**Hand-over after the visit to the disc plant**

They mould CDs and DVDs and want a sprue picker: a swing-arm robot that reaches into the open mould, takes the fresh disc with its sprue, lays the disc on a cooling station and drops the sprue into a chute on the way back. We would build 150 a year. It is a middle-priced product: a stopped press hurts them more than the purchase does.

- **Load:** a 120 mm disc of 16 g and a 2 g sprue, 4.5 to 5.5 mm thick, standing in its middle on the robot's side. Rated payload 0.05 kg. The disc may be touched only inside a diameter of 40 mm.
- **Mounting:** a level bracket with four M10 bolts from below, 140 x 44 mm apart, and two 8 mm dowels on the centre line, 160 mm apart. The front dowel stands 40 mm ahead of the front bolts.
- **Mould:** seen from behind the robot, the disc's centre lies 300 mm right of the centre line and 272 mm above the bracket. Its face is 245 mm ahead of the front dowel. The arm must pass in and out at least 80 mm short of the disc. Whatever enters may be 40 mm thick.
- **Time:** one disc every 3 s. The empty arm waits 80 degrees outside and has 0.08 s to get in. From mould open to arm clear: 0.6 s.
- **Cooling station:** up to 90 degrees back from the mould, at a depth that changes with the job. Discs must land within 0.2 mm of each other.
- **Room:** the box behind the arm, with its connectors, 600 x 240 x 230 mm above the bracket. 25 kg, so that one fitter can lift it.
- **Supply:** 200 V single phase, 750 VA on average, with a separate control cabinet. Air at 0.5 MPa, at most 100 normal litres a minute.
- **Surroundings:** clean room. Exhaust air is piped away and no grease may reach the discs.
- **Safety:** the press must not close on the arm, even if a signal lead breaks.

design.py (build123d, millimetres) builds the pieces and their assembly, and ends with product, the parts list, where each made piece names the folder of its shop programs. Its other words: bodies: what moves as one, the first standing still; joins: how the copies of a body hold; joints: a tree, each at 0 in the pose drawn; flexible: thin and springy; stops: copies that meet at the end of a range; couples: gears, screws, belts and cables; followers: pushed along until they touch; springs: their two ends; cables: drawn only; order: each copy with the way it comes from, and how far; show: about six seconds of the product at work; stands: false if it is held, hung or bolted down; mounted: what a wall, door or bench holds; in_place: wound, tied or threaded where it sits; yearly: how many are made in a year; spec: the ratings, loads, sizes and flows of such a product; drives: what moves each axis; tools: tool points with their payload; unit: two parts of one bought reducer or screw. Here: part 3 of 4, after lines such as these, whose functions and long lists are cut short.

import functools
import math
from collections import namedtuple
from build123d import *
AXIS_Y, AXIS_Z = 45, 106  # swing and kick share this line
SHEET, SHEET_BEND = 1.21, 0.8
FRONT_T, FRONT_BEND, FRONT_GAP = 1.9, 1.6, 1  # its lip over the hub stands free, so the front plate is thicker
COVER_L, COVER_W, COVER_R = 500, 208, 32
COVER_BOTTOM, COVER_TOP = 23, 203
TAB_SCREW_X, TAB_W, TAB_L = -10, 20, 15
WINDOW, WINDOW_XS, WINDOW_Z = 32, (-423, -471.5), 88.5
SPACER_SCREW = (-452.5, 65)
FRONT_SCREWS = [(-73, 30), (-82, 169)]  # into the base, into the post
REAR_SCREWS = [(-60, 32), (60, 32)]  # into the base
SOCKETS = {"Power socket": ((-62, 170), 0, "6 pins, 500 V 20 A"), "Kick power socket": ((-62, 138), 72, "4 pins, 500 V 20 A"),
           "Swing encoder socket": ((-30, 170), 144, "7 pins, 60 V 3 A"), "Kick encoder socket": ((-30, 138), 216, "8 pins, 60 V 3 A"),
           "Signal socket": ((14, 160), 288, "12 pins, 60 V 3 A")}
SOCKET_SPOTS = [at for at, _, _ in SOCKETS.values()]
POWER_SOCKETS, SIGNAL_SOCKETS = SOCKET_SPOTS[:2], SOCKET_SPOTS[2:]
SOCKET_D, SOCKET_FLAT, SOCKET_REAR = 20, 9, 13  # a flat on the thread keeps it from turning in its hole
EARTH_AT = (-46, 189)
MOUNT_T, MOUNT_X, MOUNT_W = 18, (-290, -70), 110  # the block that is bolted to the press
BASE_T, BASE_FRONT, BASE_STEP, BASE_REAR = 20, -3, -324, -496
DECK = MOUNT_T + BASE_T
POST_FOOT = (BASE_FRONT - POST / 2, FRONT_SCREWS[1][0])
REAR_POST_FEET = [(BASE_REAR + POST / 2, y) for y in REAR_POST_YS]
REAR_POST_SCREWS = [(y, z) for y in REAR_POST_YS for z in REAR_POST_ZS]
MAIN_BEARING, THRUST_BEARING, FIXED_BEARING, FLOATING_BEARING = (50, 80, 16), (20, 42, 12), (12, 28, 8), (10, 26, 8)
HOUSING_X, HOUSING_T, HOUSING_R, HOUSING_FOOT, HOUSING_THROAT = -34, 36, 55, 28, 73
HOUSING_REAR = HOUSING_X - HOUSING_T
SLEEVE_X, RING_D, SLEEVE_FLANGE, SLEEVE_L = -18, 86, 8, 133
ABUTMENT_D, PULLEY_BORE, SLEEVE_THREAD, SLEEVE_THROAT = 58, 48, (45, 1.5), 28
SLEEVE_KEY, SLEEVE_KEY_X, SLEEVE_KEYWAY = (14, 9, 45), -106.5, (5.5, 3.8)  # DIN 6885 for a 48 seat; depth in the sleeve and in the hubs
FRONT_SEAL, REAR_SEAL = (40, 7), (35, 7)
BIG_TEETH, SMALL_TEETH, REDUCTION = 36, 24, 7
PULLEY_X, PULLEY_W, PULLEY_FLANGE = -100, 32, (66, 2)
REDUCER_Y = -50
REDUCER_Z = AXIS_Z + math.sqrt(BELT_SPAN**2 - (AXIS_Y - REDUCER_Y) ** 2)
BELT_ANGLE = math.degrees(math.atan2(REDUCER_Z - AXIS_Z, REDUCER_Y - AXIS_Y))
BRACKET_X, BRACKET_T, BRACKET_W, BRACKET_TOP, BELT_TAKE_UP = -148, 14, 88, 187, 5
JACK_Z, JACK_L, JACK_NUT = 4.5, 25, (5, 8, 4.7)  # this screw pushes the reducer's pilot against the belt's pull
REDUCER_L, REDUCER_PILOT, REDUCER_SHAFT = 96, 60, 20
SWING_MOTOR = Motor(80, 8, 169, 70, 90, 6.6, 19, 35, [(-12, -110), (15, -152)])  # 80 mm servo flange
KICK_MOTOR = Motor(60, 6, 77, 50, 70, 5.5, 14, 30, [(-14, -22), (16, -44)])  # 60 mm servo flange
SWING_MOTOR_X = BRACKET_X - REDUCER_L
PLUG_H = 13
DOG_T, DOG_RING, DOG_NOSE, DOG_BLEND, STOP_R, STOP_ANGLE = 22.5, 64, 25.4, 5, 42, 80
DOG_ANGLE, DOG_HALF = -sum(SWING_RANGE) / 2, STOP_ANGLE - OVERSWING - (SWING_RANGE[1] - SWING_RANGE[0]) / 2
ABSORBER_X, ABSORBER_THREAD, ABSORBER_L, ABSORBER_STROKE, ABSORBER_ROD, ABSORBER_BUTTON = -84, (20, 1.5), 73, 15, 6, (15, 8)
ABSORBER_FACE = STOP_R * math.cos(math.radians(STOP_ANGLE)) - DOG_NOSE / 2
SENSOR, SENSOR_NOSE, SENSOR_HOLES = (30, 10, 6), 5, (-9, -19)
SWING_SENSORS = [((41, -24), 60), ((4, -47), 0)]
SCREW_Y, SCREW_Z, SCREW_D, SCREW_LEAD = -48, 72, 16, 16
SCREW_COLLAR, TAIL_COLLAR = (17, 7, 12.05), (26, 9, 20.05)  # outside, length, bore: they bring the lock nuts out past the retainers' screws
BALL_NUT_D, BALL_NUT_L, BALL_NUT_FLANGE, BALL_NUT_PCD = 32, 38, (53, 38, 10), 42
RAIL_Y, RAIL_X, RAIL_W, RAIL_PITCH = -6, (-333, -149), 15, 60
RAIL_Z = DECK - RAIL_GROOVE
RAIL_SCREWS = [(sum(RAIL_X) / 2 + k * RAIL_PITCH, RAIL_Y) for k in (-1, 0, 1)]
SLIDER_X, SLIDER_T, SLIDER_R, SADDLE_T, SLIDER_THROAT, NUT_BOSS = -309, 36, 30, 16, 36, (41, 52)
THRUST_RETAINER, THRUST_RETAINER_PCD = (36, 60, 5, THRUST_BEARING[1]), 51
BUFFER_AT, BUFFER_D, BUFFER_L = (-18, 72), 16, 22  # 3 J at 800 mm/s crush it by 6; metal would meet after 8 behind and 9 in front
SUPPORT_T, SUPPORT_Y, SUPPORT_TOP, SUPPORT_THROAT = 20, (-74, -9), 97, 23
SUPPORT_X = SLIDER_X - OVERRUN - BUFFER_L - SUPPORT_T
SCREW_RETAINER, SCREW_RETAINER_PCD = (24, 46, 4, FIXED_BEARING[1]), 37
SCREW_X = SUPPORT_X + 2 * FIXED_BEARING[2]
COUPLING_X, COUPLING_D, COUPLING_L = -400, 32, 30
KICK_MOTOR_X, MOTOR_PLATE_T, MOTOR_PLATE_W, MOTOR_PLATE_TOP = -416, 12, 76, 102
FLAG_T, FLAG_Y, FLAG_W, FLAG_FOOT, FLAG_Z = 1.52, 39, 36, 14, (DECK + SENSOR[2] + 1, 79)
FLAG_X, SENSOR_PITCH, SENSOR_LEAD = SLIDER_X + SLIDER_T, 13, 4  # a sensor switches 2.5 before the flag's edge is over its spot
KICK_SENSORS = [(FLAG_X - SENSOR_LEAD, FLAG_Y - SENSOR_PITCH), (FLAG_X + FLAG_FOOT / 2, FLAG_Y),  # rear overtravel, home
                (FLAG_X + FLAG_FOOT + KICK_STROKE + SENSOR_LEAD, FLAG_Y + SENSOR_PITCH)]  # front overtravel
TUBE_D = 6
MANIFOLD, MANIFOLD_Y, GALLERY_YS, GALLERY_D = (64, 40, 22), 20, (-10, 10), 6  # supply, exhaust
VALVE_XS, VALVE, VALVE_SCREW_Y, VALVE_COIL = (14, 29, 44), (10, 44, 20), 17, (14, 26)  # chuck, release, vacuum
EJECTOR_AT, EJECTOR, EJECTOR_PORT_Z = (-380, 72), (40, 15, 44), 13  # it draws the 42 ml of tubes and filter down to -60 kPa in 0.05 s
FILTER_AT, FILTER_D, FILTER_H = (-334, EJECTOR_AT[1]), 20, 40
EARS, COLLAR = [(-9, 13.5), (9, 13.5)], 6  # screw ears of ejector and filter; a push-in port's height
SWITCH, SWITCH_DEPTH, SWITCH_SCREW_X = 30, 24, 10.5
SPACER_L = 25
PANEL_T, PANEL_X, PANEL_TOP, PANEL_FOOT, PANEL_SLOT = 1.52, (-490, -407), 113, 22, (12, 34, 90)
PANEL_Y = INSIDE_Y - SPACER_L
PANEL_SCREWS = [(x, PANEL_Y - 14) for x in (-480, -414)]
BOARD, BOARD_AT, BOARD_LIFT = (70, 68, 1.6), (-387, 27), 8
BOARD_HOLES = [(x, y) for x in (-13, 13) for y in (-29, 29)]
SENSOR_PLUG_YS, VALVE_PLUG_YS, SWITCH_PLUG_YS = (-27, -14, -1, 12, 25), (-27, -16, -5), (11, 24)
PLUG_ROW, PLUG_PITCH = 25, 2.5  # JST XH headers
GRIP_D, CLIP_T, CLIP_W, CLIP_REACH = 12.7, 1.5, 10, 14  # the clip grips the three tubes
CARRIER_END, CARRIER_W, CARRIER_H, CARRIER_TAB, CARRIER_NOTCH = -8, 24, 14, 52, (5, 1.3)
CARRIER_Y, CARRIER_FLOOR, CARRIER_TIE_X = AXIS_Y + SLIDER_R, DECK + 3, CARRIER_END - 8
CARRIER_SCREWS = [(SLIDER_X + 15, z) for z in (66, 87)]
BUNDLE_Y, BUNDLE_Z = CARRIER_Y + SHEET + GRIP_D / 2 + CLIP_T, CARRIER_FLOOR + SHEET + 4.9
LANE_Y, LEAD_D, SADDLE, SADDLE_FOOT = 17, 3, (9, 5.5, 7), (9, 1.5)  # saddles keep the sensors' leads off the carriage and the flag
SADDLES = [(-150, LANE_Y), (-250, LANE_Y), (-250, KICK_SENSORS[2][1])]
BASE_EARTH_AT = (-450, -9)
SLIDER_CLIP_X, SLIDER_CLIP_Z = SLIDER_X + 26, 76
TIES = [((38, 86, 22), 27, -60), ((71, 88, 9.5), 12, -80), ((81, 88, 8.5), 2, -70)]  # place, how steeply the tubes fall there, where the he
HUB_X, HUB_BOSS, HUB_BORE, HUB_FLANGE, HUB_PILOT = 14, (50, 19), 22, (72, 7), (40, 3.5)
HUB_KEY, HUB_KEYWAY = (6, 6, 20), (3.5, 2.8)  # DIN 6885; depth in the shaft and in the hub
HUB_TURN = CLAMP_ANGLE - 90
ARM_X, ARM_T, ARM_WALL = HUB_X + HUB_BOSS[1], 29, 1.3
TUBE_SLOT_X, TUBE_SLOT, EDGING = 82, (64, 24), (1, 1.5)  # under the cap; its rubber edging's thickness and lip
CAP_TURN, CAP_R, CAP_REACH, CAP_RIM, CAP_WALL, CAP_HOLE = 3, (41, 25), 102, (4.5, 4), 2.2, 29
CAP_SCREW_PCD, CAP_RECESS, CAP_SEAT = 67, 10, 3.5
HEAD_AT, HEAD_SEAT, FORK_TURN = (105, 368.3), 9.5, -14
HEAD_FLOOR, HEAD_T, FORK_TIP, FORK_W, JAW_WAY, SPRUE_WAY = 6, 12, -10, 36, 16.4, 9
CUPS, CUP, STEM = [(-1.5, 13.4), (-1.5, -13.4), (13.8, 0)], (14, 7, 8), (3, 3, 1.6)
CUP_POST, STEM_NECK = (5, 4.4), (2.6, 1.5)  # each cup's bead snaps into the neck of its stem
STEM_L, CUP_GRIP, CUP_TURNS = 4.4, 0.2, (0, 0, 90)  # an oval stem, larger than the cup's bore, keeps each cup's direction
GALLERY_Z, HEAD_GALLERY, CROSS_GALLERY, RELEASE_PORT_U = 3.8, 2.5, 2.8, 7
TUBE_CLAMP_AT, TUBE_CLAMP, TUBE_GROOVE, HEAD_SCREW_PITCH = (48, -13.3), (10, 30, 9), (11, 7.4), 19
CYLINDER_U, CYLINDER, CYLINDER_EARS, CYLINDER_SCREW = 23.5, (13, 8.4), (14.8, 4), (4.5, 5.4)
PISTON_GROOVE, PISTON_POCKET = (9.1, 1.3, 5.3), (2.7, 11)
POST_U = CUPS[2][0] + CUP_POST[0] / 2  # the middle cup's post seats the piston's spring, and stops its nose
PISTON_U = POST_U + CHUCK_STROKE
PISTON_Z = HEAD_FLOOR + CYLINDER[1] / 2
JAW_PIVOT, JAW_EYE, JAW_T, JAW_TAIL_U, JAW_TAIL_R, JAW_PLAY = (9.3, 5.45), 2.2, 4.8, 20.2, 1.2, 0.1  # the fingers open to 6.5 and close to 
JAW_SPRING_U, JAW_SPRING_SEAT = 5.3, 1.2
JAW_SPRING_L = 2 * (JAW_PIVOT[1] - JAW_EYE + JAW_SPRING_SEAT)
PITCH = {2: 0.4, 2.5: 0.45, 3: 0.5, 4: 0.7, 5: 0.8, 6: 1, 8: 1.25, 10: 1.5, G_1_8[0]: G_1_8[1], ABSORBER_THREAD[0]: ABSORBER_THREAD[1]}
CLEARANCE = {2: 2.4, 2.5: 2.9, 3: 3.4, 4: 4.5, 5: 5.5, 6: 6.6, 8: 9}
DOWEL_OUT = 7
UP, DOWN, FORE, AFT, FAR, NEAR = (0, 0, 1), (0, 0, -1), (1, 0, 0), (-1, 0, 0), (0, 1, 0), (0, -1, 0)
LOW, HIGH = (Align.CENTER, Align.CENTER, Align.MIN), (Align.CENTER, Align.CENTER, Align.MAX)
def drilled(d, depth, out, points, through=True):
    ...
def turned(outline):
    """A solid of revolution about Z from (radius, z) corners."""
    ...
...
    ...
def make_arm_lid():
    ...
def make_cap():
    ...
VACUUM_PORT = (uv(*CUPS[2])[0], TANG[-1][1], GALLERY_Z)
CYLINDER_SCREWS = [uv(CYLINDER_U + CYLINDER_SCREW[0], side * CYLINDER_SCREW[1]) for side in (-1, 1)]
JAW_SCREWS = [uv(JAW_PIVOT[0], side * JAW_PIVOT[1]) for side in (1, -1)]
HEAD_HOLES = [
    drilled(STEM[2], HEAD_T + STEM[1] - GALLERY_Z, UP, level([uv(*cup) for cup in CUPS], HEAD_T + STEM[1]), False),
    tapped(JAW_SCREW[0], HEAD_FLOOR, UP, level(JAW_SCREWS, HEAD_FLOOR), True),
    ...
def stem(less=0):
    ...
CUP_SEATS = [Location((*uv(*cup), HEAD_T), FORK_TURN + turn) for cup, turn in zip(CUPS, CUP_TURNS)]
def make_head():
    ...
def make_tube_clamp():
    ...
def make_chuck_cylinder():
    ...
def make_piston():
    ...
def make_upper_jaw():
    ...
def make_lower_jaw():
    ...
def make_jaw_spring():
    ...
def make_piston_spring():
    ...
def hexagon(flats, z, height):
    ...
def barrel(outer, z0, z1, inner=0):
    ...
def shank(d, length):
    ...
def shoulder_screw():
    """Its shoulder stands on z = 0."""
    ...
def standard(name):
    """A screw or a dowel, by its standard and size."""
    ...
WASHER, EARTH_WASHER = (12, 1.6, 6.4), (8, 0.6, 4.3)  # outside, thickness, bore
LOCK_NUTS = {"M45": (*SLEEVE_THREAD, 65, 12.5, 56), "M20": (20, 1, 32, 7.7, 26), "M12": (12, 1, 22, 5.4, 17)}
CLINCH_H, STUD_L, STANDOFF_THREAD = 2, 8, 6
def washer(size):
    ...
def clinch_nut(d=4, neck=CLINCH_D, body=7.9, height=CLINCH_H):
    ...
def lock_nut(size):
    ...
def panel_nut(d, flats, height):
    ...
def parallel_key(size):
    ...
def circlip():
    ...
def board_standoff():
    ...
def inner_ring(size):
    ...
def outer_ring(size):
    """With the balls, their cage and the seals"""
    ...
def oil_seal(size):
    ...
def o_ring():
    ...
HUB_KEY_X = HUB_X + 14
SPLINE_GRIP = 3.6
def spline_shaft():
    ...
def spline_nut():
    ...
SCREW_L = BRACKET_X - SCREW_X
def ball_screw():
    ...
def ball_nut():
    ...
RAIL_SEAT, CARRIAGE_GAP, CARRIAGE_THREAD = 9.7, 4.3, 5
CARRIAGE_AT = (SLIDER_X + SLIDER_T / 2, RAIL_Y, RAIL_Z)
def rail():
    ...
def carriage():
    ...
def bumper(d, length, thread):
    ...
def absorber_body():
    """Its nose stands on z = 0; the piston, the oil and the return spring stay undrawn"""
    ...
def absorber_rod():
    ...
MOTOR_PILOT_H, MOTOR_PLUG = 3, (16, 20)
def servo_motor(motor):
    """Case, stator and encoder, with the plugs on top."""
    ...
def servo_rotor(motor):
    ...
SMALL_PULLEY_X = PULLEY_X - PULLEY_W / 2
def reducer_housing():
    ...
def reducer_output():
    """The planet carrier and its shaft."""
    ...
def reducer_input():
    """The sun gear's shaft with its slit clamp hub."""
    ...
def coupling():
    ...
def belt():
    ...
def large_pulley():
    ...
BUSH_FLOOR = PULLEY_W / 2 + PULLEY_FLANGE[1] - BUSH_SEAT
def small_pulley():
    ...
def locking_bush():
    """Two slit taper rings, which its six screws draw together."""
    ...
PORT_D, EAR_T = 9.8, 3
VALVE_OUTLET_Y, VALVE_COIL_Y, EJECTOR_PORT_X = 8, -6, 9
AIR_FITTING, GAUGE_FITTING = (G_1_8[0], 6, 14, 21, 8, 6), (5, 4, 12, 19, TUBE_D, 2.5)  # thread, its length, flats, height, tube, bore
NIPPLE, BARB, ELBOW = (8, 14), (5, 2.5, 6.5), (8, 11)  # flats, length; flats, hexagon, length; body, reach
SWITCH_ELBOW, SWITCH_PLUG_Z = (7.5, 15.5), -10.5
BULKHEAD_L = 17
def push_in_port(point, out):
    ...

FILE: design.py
def valve():
    with BuildPart() as body:
        Box(*VALVE, align=LOW)
        with Locations((0, VALVE_COIL_Y, VALVE[2])):
            Box(VALVE[0], *VALVE_COIL, align=LOW)
        add(push_in_port((0, VALVE_OUTLET_Y, VALVE[2]), UP))
        cut_holes([drilled(CLEARANCE[2.5], VALVE[2], UP, [(0, side * VALVE_SCREW_Y, VALVE[2]) for side in (-1, 1)])])
    return body.part


def screw_ears():
    with BuildPart() as ears:
        with BuildSketch():
            RectangleRounded(2 * EARS[1][0] + 8, EARS[1][1] + 4, 3, align=(Align.CENTER, Align.MIN))
            with Locations(*EARS):
                Circle(CLEARANCE[3] / 2, mode=Mode.SUBTRACT)
        extrude(amount=EAR_T)
    return ears.part


def ejector():
    with BuildPart() as body:
        Box(*EJECTOR, align=LOW)
        add(screw_ears())
        for side in (-1, 1):  # supply and exhaust behind, gauge and vacuum in front
            add([push_in_port((side * EJECTOR_PORT_X, 0, EJECTOR[2]), UP), push_in_port((side * EJECTOR[0] / 2, 0, EJECTOR_PORT_Z), (side, 0, 0))])
    return body.part


def vacuum_filter():
    with BuildPart() as body:
        Cylinder(FILTER_D / 2, FILTER_H, align=LOW)
        add([screw_ears(), push_in_port((0, 0, FILTER_H), UP), push_in_port((-FILTER_D / 2, 0, EJECTOR_PORT_Z), AFT)])
    return body.part


def pressure_switch():
    """Its back lies on y = 0, its display looks along Y."""
    with BuildPart() as body:
        Box(SWITCH, SWITCH_DEPTH, SWITCH, align=(Align.CENTER, Align.MIN, Align.CENTER))
        with Locations((0, SWITCH_DEPTH, 5)):
            Box(24, 1, 13, mode=Mode.SUBTRACT)
        with Locations(Plane((0, SWITCH_DEPTH, -9), FORE, FAR)), GridLocations(8, 1, 3, 1):
            Cylinder(2.2, 0.8, align=LOW)
        with Locations((0, 0, 0)):
            Box(PORT_D, SWITCH_ELBOW[0] + PORT_D / 2, PORT_D, align=(Align.CENTER, Align.MAX, Align.CENTER))
        with Locations((0, -SWITCH_ELBOW[0], 0)):
            Cylinder(PORT_D / 2, SWITCH_ELBOW[1] - COLLAR, align=LOW)
        add(push_in_port((0, -SWITCH_ELBOW[0], SWITCH_ELBOW[1] - COLLAR), UP))
        with Locations((0, 0, SWITCH_PLUG_Z)):
            Box(7, 6, 4, align=(Align.CENTER, Align.MAX, Align.CENTER))
        cut_holes([drilled(3, 6, NEAR, [(side * SWITCH_SCREW_X, 0, 0) for side in (-1, 1)])])
    return body.part


def push_in_fitting(size):
    thread, thread_l, flats, height, tube, orifice = size
    with BuildPart() as fitting:
        add([shank(thread, thread_l), hexagon(flats, 0, 5), barrel(flats - 0.2, 5, height - 2.5), barrel(flats - 2, height - 2.5, height)])
        add([barrel(orifice, -thread_l, height), barrel(tube, 3, height)], mode=Mode.SUBTRACT)
    return fitting.part


def bulkhead():
    with BuildPart() as union:
        add([hexagon(17, 0, 4), barrel(BULKHEAD_D, -BULKHEAD_L, 14)])
        Hole(TUBE_D / 2)
    return union.part


def hose_nipple():
    with BuildPart() as nipple:
        add([shank(5, 3.5), hexagon(NIPPLE[0], 0, 3), barrel(NIPPLE[0] - 1, 3, 5), hexagon(NIPPLE[0], 5, NIPPLE[1] - 5)])
        add([barrel(HEAD_GALLERY, -4, NIPPLE[1]), barrel(TUBE_D, NIPPLE[1] - 2, NIPPLE[1])], mode=Mode.SUBTRACT)
    return nipple.part


def hose_elbow():
    """A banjo: its hose leaves along X."""
    body, reach = ELBOW
    side = Plane((0, 0, body / 2), z_dir=FORE)
    with BuildPart() as elbow:
        add([shank(5, 3.5), barrel(body, 0, body - 0.5), hexagon(body - 1, body - 0.5, 2)])
        with Locations(side):
            Cylinder(body / 2 - 0.6, reach, align=LOW)
            Cylinder(HEAD_GALLERY / 2, reach, align=LOW, mode=Mode.SUBTRACT)
        add(barrel(HEAD_GALLERY, -4, body / 2 + 1.5), mode=Mode.SUBTRACT)
    return elbow.part


def hose_barb():
    flats, hexagon_l, length = BARB
    with BuildPart() as barb:
        add([shank(3, 3), hexagon(flats, 0, hexagon_l), turned([(0, hexagon_l), (1.8, hexagon_l), (1.8, 4), (2.3, 4), (1.8, length), (0, length)])])
        Hole(0.6)
    return barb.part


def suction_cup():
    length, width, height = CUP
    with BuildPart() as cup:
        for z, less in ((STEM[1], 1), (height, 0)):
            with BuildSketch(Plane.XY.offset(z)):
                SlotOverall(length - 2 * less, width - less)
        loft()
        with BuildSketch():
            SlotOverall(length - 4, width - 1.4)
        extrude(amount=STEM[1])
        with BuildSketch(Plane.XY.offset(height)):
            SlotOverall(length - 1, width - 1)
        extrude(amount=-3, taper=20, mode=Mode.SUBTRACT)
        add([stem(CUP_GRIP), barrel(STEM_NECK[0], STEM[1], height)], mode=Mode.SUBTRACT)
    return cup.part


def p_clip(d):
    r = d / 2 + CLIP_T
    with BuildPart() as clip:
        with BuildSketch():
            Circle(r)
            with Locations((0, -r)):
                Rectangle(CLIP_REACH + 5, 2 * CLIP_T, align=(Align.MIN, Align.MIN))
            Circle(d / 2, mode=Mode.SUBTRACT)
        extrude(amount=CLIP_W / 2, both=True)
        cut_holes([drilled(CLEARANCE[4], 2 * CLIP_T, NEAR, [(CLIP_REACH, -r, 0)])])
    return clip.part


def edge_grommet():
    """It lines the tubes' entry; the arm's wall lies under z = 0."""
    t, lip = EDGING
    with BuildPart() as grommet:
        with BuildSketch(Plane.XY.offset(t)):
            SlotOverall(TUBE_SLOT[0] + 2 * lip, TUBE_SLOT[1] + 2 * lip)
        extrude(amount=-ARM_WALL - 2 * t)
        with BuildSketch():
            Rectangle(2 * TUBE_SLOT[0], 2 * TUBE_SLOT[1])
            SlotOverall(*TUBE_SLOT, mode=Mode.SUBTRACT)
        extrude(amount=-ARM_WALL, mode=Mode.SUBTRACT)
        with BuildSketch():
            SlotOverall(TUBE_SLOT[0] - 2 * t, TUBE_SLOT[1] - 2 * t)
        extrude(amount=ARM_T, both=True, mode=Mode.SUBTRACT)
    return grommet.part


def cable_tie():
    with BuildPart() as tie:
        Cylinder(GRIP_D / 2 + 1.2, 3.6)
        with Locations((GRIP_D / 2 + 2.6, 0, 0)):
            Box(4.6, 6.4, 5)
        Hole(GRIP_D / 2 + 0.1)
    return tie.part


def carrier_tie():
    """Drawn tight round the carrier and its tubes."""
    height = CARRIER_H - CARRIER_NOTCH[1]
    with BuildPart() as tie:
        with BuildSketch(Plane.YZ):
            with Locations((CARRIER_W / 2, height / 2)):
                RectangleRounded(CARRIER_W + 2.2, height + 2.2, 1.2)
                Rectangle(CARRIER_W, height, mode=Mode.SUBTRACT)
        extrude(amount=1.8, both=True)
        with Locations((0, CARRIER_W - 6, height)):
            Box(5, 6.4, 4.6, align=LOW)
    return tie.part


def cable_saddle():
    """The leads pass along X."""
    width, height, length = SADDLE
    reach, t = SADDLE_FOOT
    with BuildPart() as saddle:
        Box(length, width, height, align=LOW)
        Box(length, reach + length / 2, t, align=(Align.CENTER, Align.MIN, Align.MIN))
        Box(length, width - 2, height - 1, align=LOW, mode=Mode.SUBTRACT)
        cut_holes([drilled(CLEARANCE[3], t, UP, [(0, reach, t)])])
    return saddle.part


# ================================================================ bought: electric parts
SENSOR_SEAT, HEADER_H, TERMINAL = 4, 9.8, (0.75, 17, 4.3)  # ring's thickness, reach, sleeve
SOCKET_NUT, BULKHEAD_NUT, ABSORBER_NUT = (SOCKET_D, 24, 3), (BULKHEAD_D, 17, 4), (ABSORBER_THREAD[0], 24, 6)


def proximity_sensor():
    with BuildPart() as sensor:
        with Locations((SENSOR_NOSE, 0, 0)):
            Box(*SENSOR, align=(Align.MAX, Align.CENTER, Align.MIN))
        with Locations(*[(x, 0, SENSOR[2]) for x in SENSOR_HOLES]):
            CounterBoreHole(1.6, 3.1, SENSOR[2] - SENSOR_SEAT)
    return sensor.part


def panel_socket(name):
    thread_ = flatted(0)
    with BuildPart() as socket:
        add([barrel(SOCKET_D, 0, 10), barrel(SOCKET_D + 4, 0, 2)])
        extrude(thread_, SOCKET_REAR + SHEET, dir=DOWN)
        with BuildSketch(Plane.XY.offset(2)):
            Circle(SOCKET_D / 2 - 2)
            with PolarLocations(SOCKET_D / 2 - 2, 1, SOCKETS[name][1]):  # the key
                Rectangle(3, 2, mode=Mode.SUBTRACT)
        extrude(amount=8, mode=Mode.SUBTRACT)
    return socket.part


def ring_terminal():
    t, reach, sleeve = TERMINAL
    with BuildPart() as terminal:
        with BuildSketch():
            Circle(4)
            Rectangle(8, 3, align=(Align.MIN, Align.CENTER))
            Circle(2.15, mode=Mode.SUBTRACT)
        extrude(amount=t)
        with Locations(Plane((reach, 0, sleeve / 2 - 0.5), z_dir=AFT)):
            Cylinder(sleeve / 2, 10, align=LOW)
    return terminal.part


def header(pins):
    """With its plug in it; the row runs along Y."""
    with BuildPart() as body:
        Box(5.75, (pins + 1) * PLUG_PITCH, 7, align=LOW)
        Box(4.1, (pins + 0.3) * PLUG_PITCH, HEADER_H, align=LOW)
    return body.part

# ================================================================ places
BASE, HOUSING, SLEEVE, SLIDER = Pos(0, 0, MOUNT_T), along_x(HOUSING_X), along_x(SLEEVE_X), along_x(SLIDER_X)
BRACKET, SUPPORT = along_x(BRACKET_X, REDUCER_Y, REDUCER_Z), along_x(SUPPORT_X, SCREW_Y, SCREW_Z)
SWING_FLANGE, KICK_FLANGE = along_x(SWING_MOTOR_X, REDUCER_Y, REDUCER_Z), along_x(KICK_MOTOR_X, SCREW_Y, SCREW_Z)
BALL_NUT, DOG, KEYED_SLEEVE = along_x(SLIDER_X, SCREW_Y, SCREW_Z), along_x(PULLEY_X, turn=DOG_ANGLE), along_x(SLEEVE_X, turn=DOG_ANGLE)
ABSORBERS = [Location(Plane((ABSORBER_X, AXIS_Y + ABSORBER_FACE - ABSORBER_BUTTON[1] - ABSORBER_STROKE, AXIS_Z + side * STOP_R), z_dir=FAR)) for side in (-1, 1)]
HUB, ARM = along_x(HUB_X, turn=HUB_TURN), along_x(ARM_X)
HEAD = ARM * Pos(*HEAD_AT, HEAD_SEAT)
FORK = HEAD * Rot(0, 0, FORK_TURN)
MANIFOLD_PLACE, BOARD_PLACE = Pos(BASE_REAR, MANIFOLD_Y, DECK), Pos(*BOARD_AT, DECK + BOARD_LIFT)
FRONT_PLATE, REAR_PLATE = along_x(BASE_FRONT + FRONT_T, 0, 0), along_x(BASE_REAR - SHEET, 0, 0)
SLIDER_CLIP = Location(Plane((SLIDER_CLIP_X, BUNDLE_Y, SLIDER_CLIP_Z), AFT, DOWN))
SOCKET_PLACES = [REAR_PLATE * Pos(*at) * Rot(180, 0, 0) for at in SOCKET_SPOTS]
SWITCHES = [Pos(x, PANEL_Y, WINDOW_Z) for x in WINDOW_XS]
VALVES = [MANIFOLD_PLACE * Pos(x, 0, MANIFOLD[2]) for x in VALVE_XS]
EJECTOR_PLACE, FILTER_PLACE = Pos(*EJECTOR_AT, DECK), Pos(*FILTER_AT, DECK)
SENSORS = [*[HOUSING * Location(Plane((*spot, -HOUSING_T), (*polar(1, angle), 0), DOWN)) for spot, angle in SWING_SENSORS],
           *[Pos(*spot, DECK) for spot in KICK_SENSORS]]
SENSOR_HEADERS = [BOARD_PLACE * Pos(PLUG_ROW, y, BOARD[2]) for y in SENSOR_PLUG_YS]
VALVE_HEADERS = [BOARD_PLACE * Pos(-PLUG_ROW, y, BOARD[2]) for y in VALVE_PLUG_YS]
SWITCH_HEADERS = [BOARD_PLACE * Pos(-PLUG_ROW, y, BOARD[2]) for y in SWITCH_PLUG_YS]
TRUNK_HEADER = BOARD_PLACE * Pos(0, 0, BOARD[2])
EARTH, BASE_EARTH = REAR_PLATE * Pos(*EARTH_AT, SHEET + CLINCH_H) * Rot(0, 0, 180), Pos(*BASE_EARTH_AT, DECK) * Rot(0, 0, 180)
ON_WASHER, ON_LUG = Pos(0, 0, EARTH_WASHER[1]), Pos(0, 0, TERMINAL[0])
LUGS = [EARTH * ON_WASHER, EARTH * ON_WASHER * ON_LUG * Rot(0, 0, 180), BASE_EARTH * ON_WASHER]
WORLD = Location()


def facing(frame, points, out=UP, lift=0):
    """Places at these points of a frame, with their Z along out and lifted so far that way."""
    return [frame * Location(Plane(point, z_dir=out)) * Pos(0, 0, lift) for point in points]


def seats(frame, *table, lift=0):
    """The places of the screws in a table of holes: on the counterbore's floor, or lifted off the mouth."""
    return [place for holes in table for place in facing(frame, holes.points, holes.out, lift - (holes.head[1] if holes.head else 0))]


def behind(frame, *table):
    """The places of nuts at the far end of through holes."""
    return [place for holes in table for place in facing(frame, holes.points, -Vector(holes.out), holes.depth)]


NIPPLE_PLACE = facing(HEAD, [VACUUM_PORT], NEAR)[0]
ELBOW_PLACE = HEAD * Location(Plane(HEAD_HOLES[4].points[0], (*polar(1, -75), 0), DOWN))
BARB_PLACE = facing(FORK, [(CYLINDER_U + CYLINDER[0], 0, PISTON_Z)], FORE)[0]
GAUGE_PLACE = seats(MANIFOLD_PLACE, MANIFOLD_HOLES[3])[0]
PISTON = facing(FORK, [(PISTON_U, 0, PISTON_Z)], FORE)[0]
JAWS = [FORK * Pos(JAW_PIVOT[0], side * JAW_PIVOT[1], HEAD_FLOOR + JAW_PLAY) for side in (1, -1)]
JAW_SPRING = facing(FORK, [(JAW_SPRING_U, -JAW_SPRING_L / 2, HEAD_FLOOR + JAW_PLAY + JAW_T / 2)], FAR)[0]
PISTON_SPRING = facing(FORK, [(POST_U, 0, PISTON_Z)], FORE)[0]

# Socket head screws are of class 12.9, but stainless where they are seen. All go in with thread locker; plugs and air fittings go in with sealant.
FASTENERS = {
    "Mount screw": ("ISO4762 M8x20", seats(WORLD, MOUNT_HOLES[0])),
    "Housing screw": ("ISO4762 M8x25", seats(BASE, BASE_HOLES[0])),
    "Foot screw": ("ISO4762 M6x25", seats(BASE, BASE_HOLES[1], BASE_HOLES[-1])),
    "Motor plate screw": ("ISO4762 M5x16", seats(BASE, BASE_HOLES[2])),
    "Base dowel": ("ISO2338 6x16", seats(BASE, *BASE_HOLES[4:6], lift=-BASE_HOLES[4].depth) + seats(BASE, BASE_HOLES[6], lift=DOWEL_OUT - 16.5)),
    "Motor plate dowel": ("ISO2338 4x10", seats(BASE, BASE_HOLES[7], lift=-BASE_HOLES[7].depth)),
    "Rail screw": ("ISO4762 M4x20", facing(WORLD, level(RAIL_SCREWS, RAIL_Z + RAIL_SEAT))),
    "Main retainer screw": ("ISO4762 M4x12", seats(HOUSING, *MAIN_RETAINER_HOLES)),
    "Thrust retainer screw": ("ISO4762 M4x12", facing(SLIDER, level(THRUST_RETAINER_SCREWS, 0), DOWN, THRUST_RETAINER[2])),
    "Support retainer screw": ("ISO4762 M3x10", seats(SUPPORT, SUPPORT_HOLES[0], lift=SCREW_RETAINER[2])),
    "Spline nut screw": ("ISO4762 M5x12", seats(KEYED_SLEEVE, SLEEVE_HOLES[0], lift=SPLINE_GRIP)),
    "Seal cap screw": ("ISO4762 M4x25", seats(SLEEVE, SEAL_CAP_HOLES[0])),
    "Reducer screw": ("ISO4762 M6x25", facing(BRACKET, level(REDUCER_SCREWS, BRACKET_T + WASHER[1]))),
    "Jack screw": (f"ISO4762 M5x{JACK_L}", facing(BRACKET, [(REDUCER_PILOT / 2, 0, JACK_Z)], FORE, JACK_L)),
    "Swing motor screw": ("ISO4762 M6x20", facing(SWING_FLANGE, level(REDUCER_SCREWS, 0), DOWN, SWING_MOTOR.ear)),
    "Kick motor screw": ("ISO4762 M5x16", seats(KICK_FLANGE, MOTOR_PLATE_HOLES[0], lift=KICK_MOTOR.ear)),
    "Carriage screw": ("ISO4762 M4x20", seats(SLIDER, SLIDER_HOLES[2])),
    "Ball nut screw": ("ISO4762 M4x18", facing(BALL_NUT, level(BALL_NUT_SCREWS, 0), DOWN, BALL_NUT_FLANGE[2])),
    "Flag screw": ("ISO4762 M3x8", seats(SLIDER, SLIDER_HOLES[1], lift=FLAG_T)),
    "Carrier screw": ("ISO4762 M4x8", facing(WORLD, [(x, CARRIER_Y + SHEET, z) for x, z in CARRIER_SCREWS], FAR)),
    "Clip screw": ("ISO4762 M4x12", facing(SLIDER_CLIP, [(CLIP_REACH, CLIP_T - GRIP_D / 2, 0)], FAR)),
    "Saddle screw": ("ISO7380 M3x8", facing(WORLD, level(SADDLE_SCREWS, DECK + SADDLE_FOOT[1]))),
    "Sensor screw": ("ISO7380 M3x10", [sensor * Pos(x, 0, SENSOR_SEAT) for sensor in SENSORS for x in SENSOR_HOLES]),
    "Manifold screw": ("ISO4762 M4x25", seats(MANIFOLD_PLACE, MANIFOLD_HOLES[0])),
    "Valve screw": ("ISO4762 M2.5x25", seats(MANIFOLD_PLACE, MANIFOLD_HOLES[2], lift=VALVE[2])),
    "Ear screw": ("ISO4762 M3x10", facing(WORLD, level(EAR_SCREWS, DECK + EAR_T))),
    "Board screw": ("ISO7380 M3x6", facing(BOARD_PLACE, level(BOARD_HOLES, BOARD[2]))),
    "Switch screw": ("ISO7380 M3x6", facing(WORLD, [(x, PANEL_Y, z) for x, z in SWITCH_SCREWS], NEAR, PANEL_T)),
    "Panel screw": ("ISO4762 M4x10", facing(WORLD, level(PANEL_SCREWS, DECK + PANEL_T)) + facing(WORLD, [(SPACER_SCREW[0], PANEL_Y, SPACER_SCREW[1])], NEAR, PANEL_T)),
    "Earth screw": ("ISO7380 M4x6", [LUGS[1] * ON_LUG]),
    "Base earth screw": ("ISO7380 M4x8", [LUGS[2] * ON_LUG]),
    "Front plate screw": ("ISO7045 M4x8", facing(FRONT_PLATE, level(FRONT_SCREWS, 0))),
    "Rear plate screw": ("ISO7045 M4x8", facing(REAR_PLATE, level(REAR_SCREWS + REAR_POST_SCREWS, 0), DOWN)),
    "Cover screw": ("ISO7045 M4x8", [*facing(WORLD, [(x, -COVER_W / 2, z) for x, z in NEAR_COVER_SCREWS], NEAR),
                                     *facing(WORLD, [(x, COVER_W / 2, z) for x, z in FAR_COVER_SCREWS], FAR), Pos(TAB_SCREW_X, AXIS_Y, COVER_TOP)]),
    "Clamp screw": ("ISO4762 M6x30", seats(HUB, HUB_HOLES[2])),  # class 12.9, tightened to 14 N m: the clamp's friction carries the swing's torque
    "Rim screw": ("ISO7380 M4x6", seats(HUB, *CLAMP_HOLES[1:])),
    "Arm dowel": ("ISO2338 4x10", seats(HUB, HUB_HOLES[1], lift=0.5 - HUB_FLANGE[1])),
    "Arm bolt": ("ISO4762 M5x10", seats(ARM, INSERT_HOLES[0])),
    "Cap screw": ("ISO4762 M3x8", facing(ARM, level(CAP_SCREWS, ARM_T + CAP_SEAT))),
    "Head screw": ("ISO7380 M3x16", seats(ARM, ARM_HOLES[4])),
    "Head dowel": ("ISO2338 3x8", seats(HEAD, HEAD_HOLES[-2], lift=-HEAD_HOLES[-2].depth)),
    "Lid dowel": ("ISO2338 3x8", seats(ARM, ARM_HOLES[2], lift=-ARM_HOLES[2].depth)),
    "Cylinder screw": ("ISO4762 M2x10", facing(HEAD, level(CYLINDER_SCREWS, 0), DOWN)),
    "Gallery plug": ("ISO4026 M3x3", seats(HEAD, HEAD_HOLES[-1])),
}


def fitted(name):
    size, places = FASTENERS[name]
    return [place * standard(size) for place in places]


def pair(frame, size, z):
    """The places of two bearings that lie together from z on."""
    return [frame * Pos(0, 0, z + k * size[2]) for k in range(2)]


# The main pair lies back to back: its load centres are 53 apart, and the belt's 2.4 kN put 4.2 kN on the rear one, of 19 kN static rating.
# The other two pairs lie face to face, and carry thrust without forcing their shafts.
MAIN_PAIR, THRUST_PAIR, FIXED_PAIR = pair(HOUSING, MAIN_BEARING, -2 * MAIN_BEARING[2]), pair(SLIDER, THRUST_BEARING, 0), pair(SUPPORT, FIXED_BEARING, 0)
FLOATING, BACKWARD = along_x(BRACKET_X, SCREW_Y, SCREW_Z), Rot(180, 0, 0)

if __name__ == "__main__":
    assembly = Compound(children=[
        BASE * make_base_plate(),  # Base plate-1
        WORLD * make_mount_block(),  # Mount block-1
        *fitted("Mount screw"),  # Mount screw
        *fitted("Housing screw"),  # Housing screw
        *fitted("Foot screw"),  # Foot screw
        *fitted("Base dowel"),  # Base dowel
        HOUSING * make_bearing_housing(),  # Bearing housing-1
        *[place * outer_ring(MAIN_BEARING) for place in MAIN_PAIR],  # Main bearing outer
        *[place * inner_ring(MAIN_BEARING) for place in MAIN_PAIR],  # Main bearing inner
        HOUSING * make_main_retainer(),  # Main retainer-1
        *fitted("Main retainer screw"),  # Main retainer screw
        *[place * absorber_body() for place in ABSORBERS],  # Shock absorber
        *[place * absorber_rod() for place in ABSORBERS],  # Absorber rod
        *[place * panel_nut(*ABSORBER_NUT) for place in seats(HOUSING, HOUSING_HOLES[1])],  # Absorber nut
        KEYED_SLEEVE * make_sleeve(),  # Sleeve-1
        SLEEVE * spline_nut(),  # Spline nut-1
        *fitted("Spline nut screw"),  # Spline nut screw
        SLEEVE * make_seal_cap(),  # Seal cap-1
        *fitted("Seal cap screw"),  # Seal cap screw
        SLEEVE * Pos(0, 0, SEAL_SEAT) * BACKWARD * oil_seal(FRONT_SEAL),  # Front oil seal-1
        SLEEVE * Pos(0, 0, 0.5 - SLEEVE_L) * oil_seal(REAR_SEAL),  # Rear oil seal-1
        KEYED_SLEEVE * Pos(PULLEY_BORE / 2 - SLEEVE_KEYWAY[0], 0, SLEEVE_KEY_X - SLEEVE_X) * Location(Plane((0, 0, 0), UP, FORE)) * parallel_key(SLEEVE_KEY),  # Sleeve key-1
        along_x(PULLEY_X) * large_pulley(),  # Large pulley-1
        along_x(SLEEVE_NUT_X) * make_belt_guide(),  # Belt guide-1
        along_x(SLEEVE_NUT_X) * BACKWARD * lock_nut("M45"),  # Sleeve nut-1
        DOG * make_swing_dog(),  # Swing dog-1
        DOG * Pos(0, 0, DOG_T) * washer(SLEEVE_COLLAR),  # Sleeve collar-1
        along_x(SMALL_PULLEY_X, turn=BELT_ANGLE) * belt(),  # Belt-1
        BRACKET * make_reducer_bracket(),  # Reducer bracket-1
        BRACKET * reducer_housing(),  # Reducer housing-1
        BRACKET * reducer_output(),  # Reducer output-1
        BRACKET * reducer_input(),  # Reducer input-1
        *[place * washer(WASHER) for place in facing(BRACKET, level(REDUCER_SCREWS, BRACKET_T))],  # Reducer washer
        *fitted("Reducer screw"),  # Reducer screw
        *fitted("Jack screw"),  # Jack screw
        seats(BRACKET, BRACKET_HOLES[-1])[0] * panel_nut(*JACK_NUT),  # Jack nut-1
        along_x(SMALL_PULLEY_X, REDUCER_Y, REDUCER_Z) * small_pulley(),  # Small pulley-1
        along_x(SMALL_PULLEY_X + BUSH_FLOOR, REDUCER_Y, REDUCER_Z) * locking_bush(),  # Locking bush-1
        SWING_FLANGE * servo_motor(SWING_MOTOR),  # Swing motor-1
        SWING_FLANGE * servo_rotor(SWING_MOTOR),  # Swing rotor-1
        *fitted("Swing motor screw"),  # Swing motor screw
        Pos(sum(RAIL_X) / 2, RAIL_Y, RAIL_Z) * rail(),  # Rail-1
        *fitted("Rail screw"),  # Rail screw
        Pos(*CARRIAGE_AT) * carriage(),  # Carriage-1
        SLIDER * make_slider(),  # Slider-1
        *fitted("Carriage screw"),  # Carriage screw
        *[place * outer_ring(THRUST_BEARING) for place in THRUST_PAIR],  # Thrust bearing outer
        *[place * inner_ring(THRUST_BEARING) for place in THRUST_PAIR],  # Thrust bearing inner
        SLIDER * BACKWARD * make_thrust_retainer(),  # Thrust retainer-1
        *fitted("Thrust retainer screw"),  # Thrust retainer screw
        Pos(FLAG_X, FLAG_Y, FLAG_Z[0]) * make_kick_flag(),  # Kick flag-1
        *fitted("Flag screw"),  # Flag screw
        along_x(SCREW_X, SCREW_Y, SCREW_Z) * ball_screw(),  # Ball screw-1
        BALL_NUT * ball_nut(),  # Ball nut-1
        *fitted("Ball nut screw"),  # Ball nut screw
        FLOATING * outer_ring(FLOATING_BEARING),  # Floating bearing outer-1
        FLOATING * inner_ring(FLOATING_BEARING),  # Floating bearing inner-1
        FLOATING * Pos(0, 0, FLOATING_BEARING[2] + 0.05) * circlip(),  # Circlip-1
        SUPPORT * make_screw_support(),  # Screw support-1
        *[place * outer_ring(FIXED_BEARING) for place in FIXED_PAIR],  # Fixed bearing outer
        *[place * inner_ring(FIXED_BEARING) for place in FIXED_PAIR],  # Fixed bearing inner
        SUPPORT * BACKWARD * make_screw_retainer(),  # Screw retainer-1
        *fitted("Support retainer screw"),  # Support retainer screw
        SUPPORT * BACKWARD * washer(SCREW_COLLAR),  # Screw collar-1
        SUPPORT * BACKWARD * Pos(0, 0, SCREW_COLLAR[1]) * lock_nut("M12"),  # Screw nut-1
        *[place * bumper(BUFFER_D, BUFFER_L, 4) for place in (along_x(SUPPORT_X + SUPPORT_T, *BUFFER_AT), along_x(BRACKET_X, *BUFFER_AT) * BACKWARD)],  # Kick buffer
        along_x(COUPLING_X, SCREW_Y, SCREW_Z) * coupling(),  # Coupling-1
        KICK_FLANGE * make_motor_plate(),  # Motor plate-1
        *fitted("Motor plate screw"),  # Motor plate screw
        *fitted("Motor plate dowel"),  # Motor plate dowel
        KICK_FLANGE * servo_motor(KICK_MOTOR),  # Kick motor-1
        KICK_FLANGE * servo_rotor(KICK_MOTOR),  # Kick rotor-1
        *fitted("Kick motor screw"),  # Kick motor screw
        along_x(0) * spline_shaft(),  # Spline shaft-1
        SLIDER * BACKWARD * washer(TAIL_COLLAR),  # Tail collar-1
        SLIDER * BACKWARD * Pos(0, 0, TAIL_COLLAR[1]) * lock_nut("M20"),  # Tail nut-1
        *[place * proximity_sensor() for place in SENSORS],  # Proximity sensor
        *fitted("Sensor screw"),  # Sensor screw
        *[Pos(*at, DECK) * cable_saddle() for at in SADDLES],  # Cable saddle
        *fitted("Saddle screw"),  # Saddle screw
        Pos(SLIDER_X, CARRIER_Y, CARRIER_FLOOR) * make_tube_carrier(),  # Tube carrier-1
        *fitted("Carrier screw"),  # Carrier screw
        Pos(CARRIER_TIE_X, CARRIER_Y, CARRIER_FLOOR) * carrier_tie(),  # Carrier tie-1
        SLIDER_CLIP * p_clip(GRIP_D),  # Slider clip-1
        *fitted("Clip screw"),  # Clip screw
        *[Location(Plane(point, NEAR, (polar(1, fall)[0], 0, -polar(1, fall)[1]))) * Rot(0, 0, turn) * cable_tie() for point, fall, turn in TIES],  # Cable tie
        MANIFOLD_PLACE * make_manifold(),  # Manifold-1
        *fitted("Manifold screw"),  # Manifold screw
        *[place * valve() for place in VALVES[::2]],  # Valve
        VALVES[1] * valve(),  # Release valve-1
        *fitted("Valve screw"),  # Valve screw
        *[place * push_in_fitting(AIR_FITTING) for place in seats(MANIFOLD_PLACE, MANIFOLD_HOLES[4])],  # Air fitting
        GAUGE_PLACE * push_in_fitting(GAUGE_FITTING),  # Gauge fitting-1
        EJECTOR_PLACE * ejector(),  # Ejector-1
        FILTER_PLACE * vacuum_filter(),  # Vacuum filter-1
        *fitted("Ear screw"),  # Ear screw
        Pos(0, PANEL_Y, DECK) * make_switch_panel(),  # Switch panel-1
        *fitted("Panel screw"),  # Panel screw
        *[place * pressure_switch() for place in SWITCHES],  # Pressure switch
        *fitted("Switch screw"),  # Switch screw
        Location(Plane((SPACER_SCREW[0], PANEL_Y, SPACER_SCREW[1]), UP, FAR)) * panel_nut(4, 7, SPACER_L),  # Cover spacer-1
        *[place * board_standoff() for place in facing(WORLD, level(BOARD_SCREWS, DECK))],  # Board standoff
        BOARD_PLACE * make_terminal_board(),  # Terminal board-1
        *fitted("Board screw"),  # Board screw
        *[place * header(3) for place in SENSOR_HEADERS + SWITCH_HEADERS],  # Sensor header
        *[place * header(2) for place in VALVE_HEADERS],  # Valve header
        TRUNK_HEADER * header(12),  # Trunk header-1
        REAR_PLATE * make_rear_plate(),  # Rear plate-1
        *fitted("Rear plate screw"),  # Rear plate screw
        SOCKET_PLACES[0] * panel_socket("Power socket"),  # Power socket-1
        SOCKET_PLACES[1] * panel_socket("Kick power socket"),  # Kick power socket-1
        SOCKET_PLACES[2] * panel_socket("Swing encoder socket"),  # Swing encoder socket-1
        SOCKET_PLACES[3] * panel_socket("Kick encoder socket"),  # Kick encoder socket-1
        SOCKET_PLACES[4] * panel_socket("Signal socket"),  # Signal socket-1
        *[place * panel_nut(*SOCKET_NUT) for place in facing(REAR_PLATE, level(SOCKET_SPOTS, SHEET))],  # Socket nut
        REAR_PLATE * Pos(*EXHAUST_AT) * BACKWARD * bulkhead(),  # Exhaust union-1
        REAR_PLATE * Pos(*EXHAUST_AT, SHEET) * panel_nut(*BULKHEAD_NUT),  # Union nut-1
        *[place * washer(EARTH_WASHER) for place in (EARTH, BASE_EARTH)],  # Earth washer
        *[place * ring_terminal() for place in LUGS],  # Earth terminal
        *fitted("Earth screw"),  # Earth screw
        *fitted("Base earth screw"),  # Base earth screw
        *[place * clinch_nut() for place in (*behind(FRONT_PLATE, *FRONT_NUTS), *behind(REAR_PLATE, *REAR_NUTS), EARTH * Pos(0, 0, -CLINCH_H))],  # Clinch nut
        Pos(*POST_FOOT, DECK) * make_front_post(),  # Front post-1
        *[Pos(*foot, DECK) * make_rear_post() for foot in REAR_POST_FEET],  # Rear post
        FRONT_PLATE * make_front_plate(),  # Front plate-1
        *fitted("Front plate screw"),  # Front plate screw
        WORLD * make_cover(),  # Cover-1
        *fitted("Cover screw"),  # Cover screw
        HUB * Location(Plane((0, HUB_KEYWAY[0] - HUB_BORE / 2, HUB_KEY_X - HUB_X), UP, NEAR)) * parallel_key(HUB_KEY),  # Hub key-1
        HUB * make_hub(),  # Hub-1
        HUB * make_hub_clamp(),  # Hub clamp-1
        *fitted("Clamp screw"),  # Clamp screw
        *fitted("Rim screw"),  # Rim screw
        *fitted("Arm dowel"),  # Arm dowel
        ARM * make_root_insert(),  # Root insert-1
        ARM * make_arm(),  # Arm-1
        ARM * make_arm_lid(),  # Arm lid-1
        *fitted("Lid dowel"),  # Lid dowel

        *[place * clinch_nut(*CAP_NUT) for place in facing(ARM, level(CAP_SCREWS, ARM_T - ARM_WALL), DOWN)],  # Cap nut
        *fitted("Arm bolt"),  # Arm bolt
        ARM * Rot(0, 0, CAP_TURN) * Pos(TUBE_SLOT_X, 0, ARM_T) * edge_grommet(),  # Edge grommet-1
        ARM * Pos(0, 0, ARM_T) * Rot(0, 0, CAP_TURN) * make_cap(),  # Cap-1
        *fitted("Cap screw"),  # Cap screw
        HEAD * make_head(),  # Head-1
        *fitted("Gallery plug"),  # Gallery plug
        *fitted("Head dowel"),  # Head dowel
        HEAD * Pos(*TUBE_CLAMP_AT, HEAD_FLOOR) * make_tube_clamp(),  # Tube clamp-1
        *fitted("Head screw"),  # Head screw
        *[HEAD * place * suction_cup() for place in CUP_SEATS],  # Suction cup
        NIPPLE_PLACE * hose_nipple(),  # Vacuum nipple-1
        ELBOW_PLACE * hose_elbow(),  # Release elbow-1
        FORK * Pos(CYLINDER_U, 0, HEAD_FLOOR) * make_chuck_cylinder(),  # Chuck cylinder-1
        *fitted("Cylinder screw"),  # Cylinder screw
        BARB_PLACE * hose_barb(),  # Chuck barb-1
        PISTON * make_piston(),  # Piston-1
        PISTON * Pos(0, 0, PISTON_GROOVE[0] + PISTON_GROOVE[1] / 2) * o_ring(),  # Piston ring-1
        PISTON_SPRING * make_piston_spring(),  # Piston spring-1
        JAWS[0] * make_upper_jaw(),  # Upper jaw-1
        JAWS[1] * make_lower_jaw(),  # Lower jaw-1
        *[place * shoulder_screw() for place in facing(HEAD, level(JAW_SCREWS, HEAD_FLOOR))],  # Jaw screw
        JAW_SPRING * make_jaw_spring(),  # Jaw spring-1
    ])


# ================================================================ cables and tubes
def spot(frame, x=0, y=0, z=0):
    return (frame * Pos(x, y, z)).position


def routed(body, radius, *corners):
    """A way along straight lines, bent with this radius at each corner: (body, point, direction)."""
    corners = [Vector(corner) for corner in corners]
    ways = [(b - a).normalized() for a, b in zip(corners, corners[1:])]
    stops = [(corners[0], ways[0])]
    for corner, before, after in zip(corners[1:], ways, ways[1:]):
        half = math.radians(before.get_angle(after)) / 2
        middle = corner + (after - before).normalized() * radius * (1 / math.cos(half) - 1)
        stops += [(corner - before * radius * math.tan(half), before), *[(middle, (before + after).normalized())] * (half > 0.5), (corner + after * radius * math.tan(half), after)]
    stops.append((corners[-1], ways[-1]))
    return [(body, point, way) for (point, way), (last, _) in zip(stops, [(Vector(0, 0, -1), 0)] + stops) if (point - last).length > 0.5]


def arched(start, end, top, radius=None):
    """Up from one port, over, and down into another."""
    a, b = Vector(start.X, start.Y, top), Vector(end.X, end.Y, top)
    return routed("base", radius or (b - a).length / 2 - 0.1, start, a, b, end)


def smooth(body, first, last, *points):
    """A way through points, with its first and last direction."""
    points = [Vector(point) for point in points]
    ways = [Vector(first), *[(b - a).normalized() + (c - b).normalized() for a, b, c in zip(points, points[1:], points[2:])], Vector(last)]
    return [(body, point, way.normalized()) for point, way in zip(points, ways)]


def strand(way, angle):
    """One of the three tubes that lie together along a way."""
    side, (a, b) = Vector(FAR), polar(TUBE_D / math.sqrt(3) + 0.05, angle)
    for body, point, ahead in way:
        side = (side - ahead * side.dot(ahead)).normalized()
        yield body, point + side * a + ahead.cross(side) * b, ahead


def cable(d, finish, way):
    return {"d": d, "finish": finish, "through": [[body, [round(v, 2) for v in point], [round(v, 3) for v in ahead]] for body, point, ahead in way]}


def on_arm(*points):
    return [spot(ARM, *point) for point in points]


def plug_top(place):
    return spot(place, z=HEADER_H)


def lug_end(place, beyond=0):
    return spot(place, TERMINAL[1] + beyond, 0, TERMINAL[2] / 2 - 0.5)


def socket_back(at):
    return Vector(BASE_REAR + SOCKET_REAR, *at)


def swing_lead(plug, socket):
    start, end = spot(SWING_FLANGE, plug[0], (SWING_MOTOR.flange + PLUG_H) / 2, plug[1] - MOTOR_PLUG[1] / 2), socket_back(socket)
    return routed("base", 30, start, (-425, start.Y, start.Z), end + (20, 0, 0), end)


def kick_lead(plug, socket):
    start, end = spot(KICK_FLANGE, plug[0], KICK_MOTOR.flange / 2 + PLUG_H, plug[1]), socket_back(socket)
    return routed("base", 21, start, (start.X, start.Y, end.Z), end)


def sensor_lead(sensor, place, *lane):
    """From a sensor's tail along the base, then up and over into its header."""
    end = plug_top(place)
    return routed("base", 3 * LEAD_D, spot(sensor, SENSOR_NOSE - SENSOR[0], 0, SENSOR[2] / 2), *lane,
                  (end.X + 26, lane[-1][1] if lane else end.Y, LANE_Z), (end.X + 24, end.Y, 74), (end.X, end.Y, 74), end)


def switch_lead(switch, place):
    start, end = spot(switch, 0, -6, SWITCH_PLUG_Z), plug_top(place)
    return routed("base", 11, start, (start.X, end.Y + 10, start.Z), (end.X, end.Y, start.Z), end)


def valve_wire(coil, place, top, y):
    start, end = spot(coil, 0, VALVE_COIL_Y + y, VALVE[2] + VALVE_COIL[1]), plug_top(place) + (0, y, 0)
    return routed("base", 9, start, (start.X, start.Y, top), (-438, y, top), (end.X, end.Y, top), end)


def valve_outlet(place):
    return spot(place, 0, VALVE_OUTLET_Y, VALVE[2] + COLLAR)


def ejector_top(side):
    return spot(EJECTOR_PLACE, side * EJECTOR_PORT_X, 0, EJECTOR[2] + COLLAR)


def switch_port(place):
    return spot(place, 0, -SWITCH_ELBOW[0], SWITCH_ELBOW[1])


LANE_Z, SENSOR_FACE_X = DECK + SENSOR[2] / 2, HOUSING_REAR - SENSOR[2] / 2
# The three tubes to the head hang in a free arch over the slider, ride with it in the carrier, and swing in the loop outside
BUNDLE = [
    *routed("slider", 25, (SLIDER_CLIP_X, BUNDLE_Y, SLIDER_CLIP_Z + 14), (SLIDER_CLIP_X, BUNDLE_Y, BUNDLE_Z), (CARRIER_END, BUNDLE_Y, BUNDLE_Z)),
    *smooth("slider", (1, 0.04, -0.7), (-0.7, -0.42, 1), (16, 85, 38), TIES[0][0], TIES[1][0], TIES[2][0], (111, 88, 9), (137, 82, 25), (145, 71, 53), (135, 60, 80)),
    *smooth("arm", (-1, -0.05, 0.25), (0.12, -0.15, 1), *on_arm((1, -3, 72), (9, 0, 51), (30, 1.5, 42), (60, 3, 35), (90, 5, 21), (122, 15, 14.5), (167, 52, 14.5),
                                                           (191, 98, 14), (201, 153, 13.5), (199, 200, 12), (192, 236, 10), (188.5, 255, 11.8))),
]
SOURCES = [(valve_outlet(VALVES[0]), 193), (valve_outlet(VALVES[1]), 183), (spot(FILTER_PLACE, z=FILTER_H + COLLAR), 173)]  # chuck, release, vacuum
HEAD_ENDS = [
    smooth("arm", (0.05, -0.15, 1), -(spot(BARB_PLACE, z=1) - spot(BARB_PLACE)), *on_arm((188, 280, 22), (182.5, 305, 18.5), (173, 331, 18), (163.5, 348.5, 19.5)), spot(BARB_PLACE, z=BARB[2])),
    smooth("arm", (0.25, -0.4, 1), spot(ELBOW_PLACE) - spot(ELBOW_PLACE, 1), *on_arm((182, 280, 20), (164, 298, 23), (141, 313, 17.5), (119, 327, 7.5)), spot(ELBOW_PLACE, ELBOW[1], 0, ELBOW[0] / 2)),
    smooth("arm", (0.2, -0.55, 1), UP, *on_arm((178.5, 275, 24), (162, 290, 26), (140, 304, 22.5), (123.5, 317, 16)), spot(NIPPLE_PLACE, z=NIPPLE[1])),
]


def head_tube(source, angle, end):
    middle = list(strand(BUNDLE, angle))
    return [*arched(source[0], middle[0][1], source[1], 22)[:-1], *middle, *end]


# Supply: 200 to 230 V single phase goes to the controller's cabinet, which holds both servo drives, the 24 V supply and the stop circuit.
#   Its 3.75 A is the mean over a moulding cycle: the motors work for under a fifth of it, and draw some 200 W on average.
#   The swing's 3 kW peak lasts 0.03 s; the drives' capacitors and a 15 A slow breaker bear it. Each drive guards its motor against overload.
#   The stop circuit has both drives brake at peak torque (30 degrees, 5 mm), then opens their contactor and the brake's 24 V, so the brake closes.
#   Without power the drives short their motors; what is left goes into the shock absorbers and buffers.
# Swing drive, 200 V, 4.6 A rated, 17 A peak: power socket, 4 x 0.75 mm2, with 2 x 0.5 mm2 for the brake (24 V, 0.4 A), to the swing motor.
# Kick drive, 200 V, 1.5 A rated, 5.8 A peak: kick power socket, 4 x 0.5 mm2, to the kick motor. Both carry the earth.
#   It goes to a stud on the rear plate and on to the base. The cover and the front plate are bare under the screws that hold them to the base.
# Encoders, 5 V, 0.2 A each, from their drives: the two encoder sockets, shielded pairs.
# Controls, 24 V, 0.5 A, fused on the terminal board: signal socket, 12 x 0.25 mm2, to the trunk header.
#   Inputs: swing outside and home, kick rear, home and front (proximity sensors), vacuum and supply pressure (switches), each on a 3-core lead.
#   The press may close only while "swing outside" is on, so a broken lead stops it,
#   and while the swing encoder shows 42 degrees or less, so a sensor that sticks on can't let it close on the arm.
#   Outputs: chuck, release and vacuum valves, 1 W each, on two wires, with their freewheel diodes on the board.
CABLES = [
    *[cable(d, "black rubber", swing_lead(plug, socket)) for d, plug, socket in zip((8, 6), SWING_MOTOR.plugs, (POWER_SOCKETS[0], SIGNAL_SOCKETS[0]))],
    *[cable(6, "black rubber", kick_lead(plug, socket)) for plug, socket in zip(KICK_MOTOR.plugs, (POWER_SOCKETS[1], SIGNAL_SOCKETS[1]))],
    cable(2.4, "green plastic", routed("base", 8, lug_end(LUGS[0]), lug_end(LUGS[0], 9), (-466, -72, 189), (-466, -68, 172), socket_back(POWER_SOCKETS[0]) + (0, -6, 2))),
    cable(2.4, "green plastic", routed("base", 8, lug_end(LUGS[1]), lug_end(LUGS[1], 10), (-476, BASE_EARTH_AT[1], 189), lug_end(LUGS[2], 9), lug_end(LUGS[2]))),
    cable(7, "grey plastic", routed("base", 40, socket_back(SIGNAL_SOCKETS[2]), (*BOARD_AT, SIGNAL_SOCKETS[2][1]), plug_top(TRUNK_HEADER))),
    cable(LEAD_D, "grey plastic", sensor_lead(SENSORS[0], SENSOR_HEADERS[0], (SENSOR_FACE_X, 62.3, LANE_Z), (-100, 62.3, LANE_Z), (-130, LANE_Y + LEAD_D / 2, LANE_Z))),
    cable(LEAD_D, "grey plastic", sensor_lead(SENSORS[1], SENSOR_HEADERS[1], *[(SENSOR_FACE_X, 14.5, z) for z in (spot(SENSORS[1]).Z, LANE_Z)], (-112, LANE_Y - LEAD_D / 2, LANE_Z))),
    *[cable(LEAD_D, "grey plastic", sensor_lead(sensor, place)) for sensor, place in zip(SENSORS[2:], SENSOR_HEADERS[2:])],
    *[cable(LEAD_D, "grey plastic", switch_lead(switch, place)) for switch, place in zip(SWITCHES[::-1], SWITCH_HEADERS)],
    *[cable(1.5, f"{colour} plastic", valve_wire(*lead, side * PLUG_PITCH / 2))
      for lead in zip(VALVES, VALVE_HEADERS, (124, 120, 116)) for colour, side in (("red", -1), ("black", 1))],
    cable(TUBE_D, "black plastic", arched(valve_outlet(VALVES[2]), ejector_top(-1), 114, 24)),
    cable(TUBE_D, "black plastic", arched(ejector_top(1), switch_port(SWITCHES[0]), 134)),
    cable(TUBE_D, "black plastic", arched(spot(GAUGE_PLACE, z=GAUGE_FITTING[3]), switch_port(SWITCHES[1]), 140)),
    cable(TUBE_D, "black plastic", routed("base", 0, spot(EJECTOR_PLACE, EJECTOR[0] / 2 + COLLAR, 0, EJECTOR_PORT_Z), spot(FILTER_PLACE, -FILTER_D / 2 - COLLAR, 0, EJECTOR_PORT_Z))),
    cable(TUBE_D, "black plastic", smooth("base", AFT, AFT, spot(EJECTOR_PLACE, -EJECTOR[0] / 2 - COLLAR, 0, EJECTOR_PORT_Z), spot(REAR_PLATE, *EXHAUST_AT, BULKHEAD_L))),
    *[cable(TUBE_D, "black plastic", head_tube(*tube)) for tube in zip(SOURCES, (90, 210, -30), HEAD_ENDS)],
]


# ================================================================ product
def copies(name, count=None):
    return [f"{name}-{k + 1}" for k in range(count or len(FASTENERS[name][1]))]


def one(*names):
    return [f"{name}-1" for name in names]


def made(name, material, finish):
    return name, {"folder": name.lower().replace(" ", "_"), "material": material, "finish": finish}


def bought(name, material, finish, grams, *threads):
    return {"bought": name, "material": material, "finish": finish, "grams": grams, **({"threads": list(threads)} if threads else {})}


def thread(male, d, start, length, pitch=None, way=UP):
    return {"male": male, "d": d, "pitch": pitch or PITCH[d], "from": list(start), "to": list(Vector(start) + Vector(way) * length)}


def bearing(name, size, kind, grams):
    title = f"{kind} {' x '.join(map(str, size))}"
    return {f"{name} {ring}": bought(title, "bearing steel", "ground steel", round(grams * share)) for ring, share in (("outer", 0.68), ("inner", 0.32))}


def bearing_nut(size, grams):
    d, pitch, _, width, _ = LOCK_NUTS[size]
    return bought(f"prevailing-torque bearing lock nut M{d}x{pitch}, slotted, with spring friction ring, {width} wide", "steel", "blackened steel", grams, thread(False, d, (0, 0, 0), width, pitch))


def key(size, grams):
    return bought(f"parallel key DIN6885 A {' x '.join(map(str, size))}, steel C45", "steel C45", "bright steel", grams)


def put(copies_, way, travel=40, **words):
    return {"put": copies_, "from": [round(v, 4) for v in way], "travel": travel, **words}


def group(name, way, travel, *steps):
    return [{"group": name, "steps": list(steps)}, put([f"@{name}"], way, travel)]


def rings(name, k):
    return [f"{name} outer-{k}", f"{name} inner-{k}"]


def world(frame, way):
    return spot(frame, *way) - spot(frame)


def hinge(name, on, point, **words):
    return {"name": name, "type": "hinge", "on": on, "moves": name, "at": list(point), "axis": list(FORE), **words}


ALUMINIUM, SHEET_STEEL, STRONG_STEEL = "aluminium 6061-T6", "steel DC01", "structural steel S355"
SHEET_ALUMINIUM = "aluminium 5754"
CREAM, CARBON, PINK, BLACK = "#e9e6cc paint", "#232323 paint", "#c9aeb0 anodised aluminium", "#38383a anodised aluminium"
SPLINE = "ball spline 25, flanged nut, ends machined"
REDUCER = f"planetary reducer {REDUCTION}:1, 80 mm frame, 1 arcmin, clamp input, plain shaft on taper rollers, 3.2 kN radial"
SCREW = f"ball screw and nut {SCREW_D} x {SCREW_LEAD}, thread {SCREW_L} long, 7.1 kN"
GUIDE = f"profile rail and carriage {RAIL_W}, standard, class H, {RAIL_X[1] - RAIL_X[0]} long, 11.4 kN"
LARGE_MOTOR, SMALL_MOTOR = "AC servo motor 200 V 750 W with 24 V brake and 17 bit encoder", "AC servo motor 200 V 200 W with 17 bit encoder"
ABSORBER = f"hydraulic shock absorber M20x1.5, {ABSORBER_STROKE} stroke, 58 J, with button"
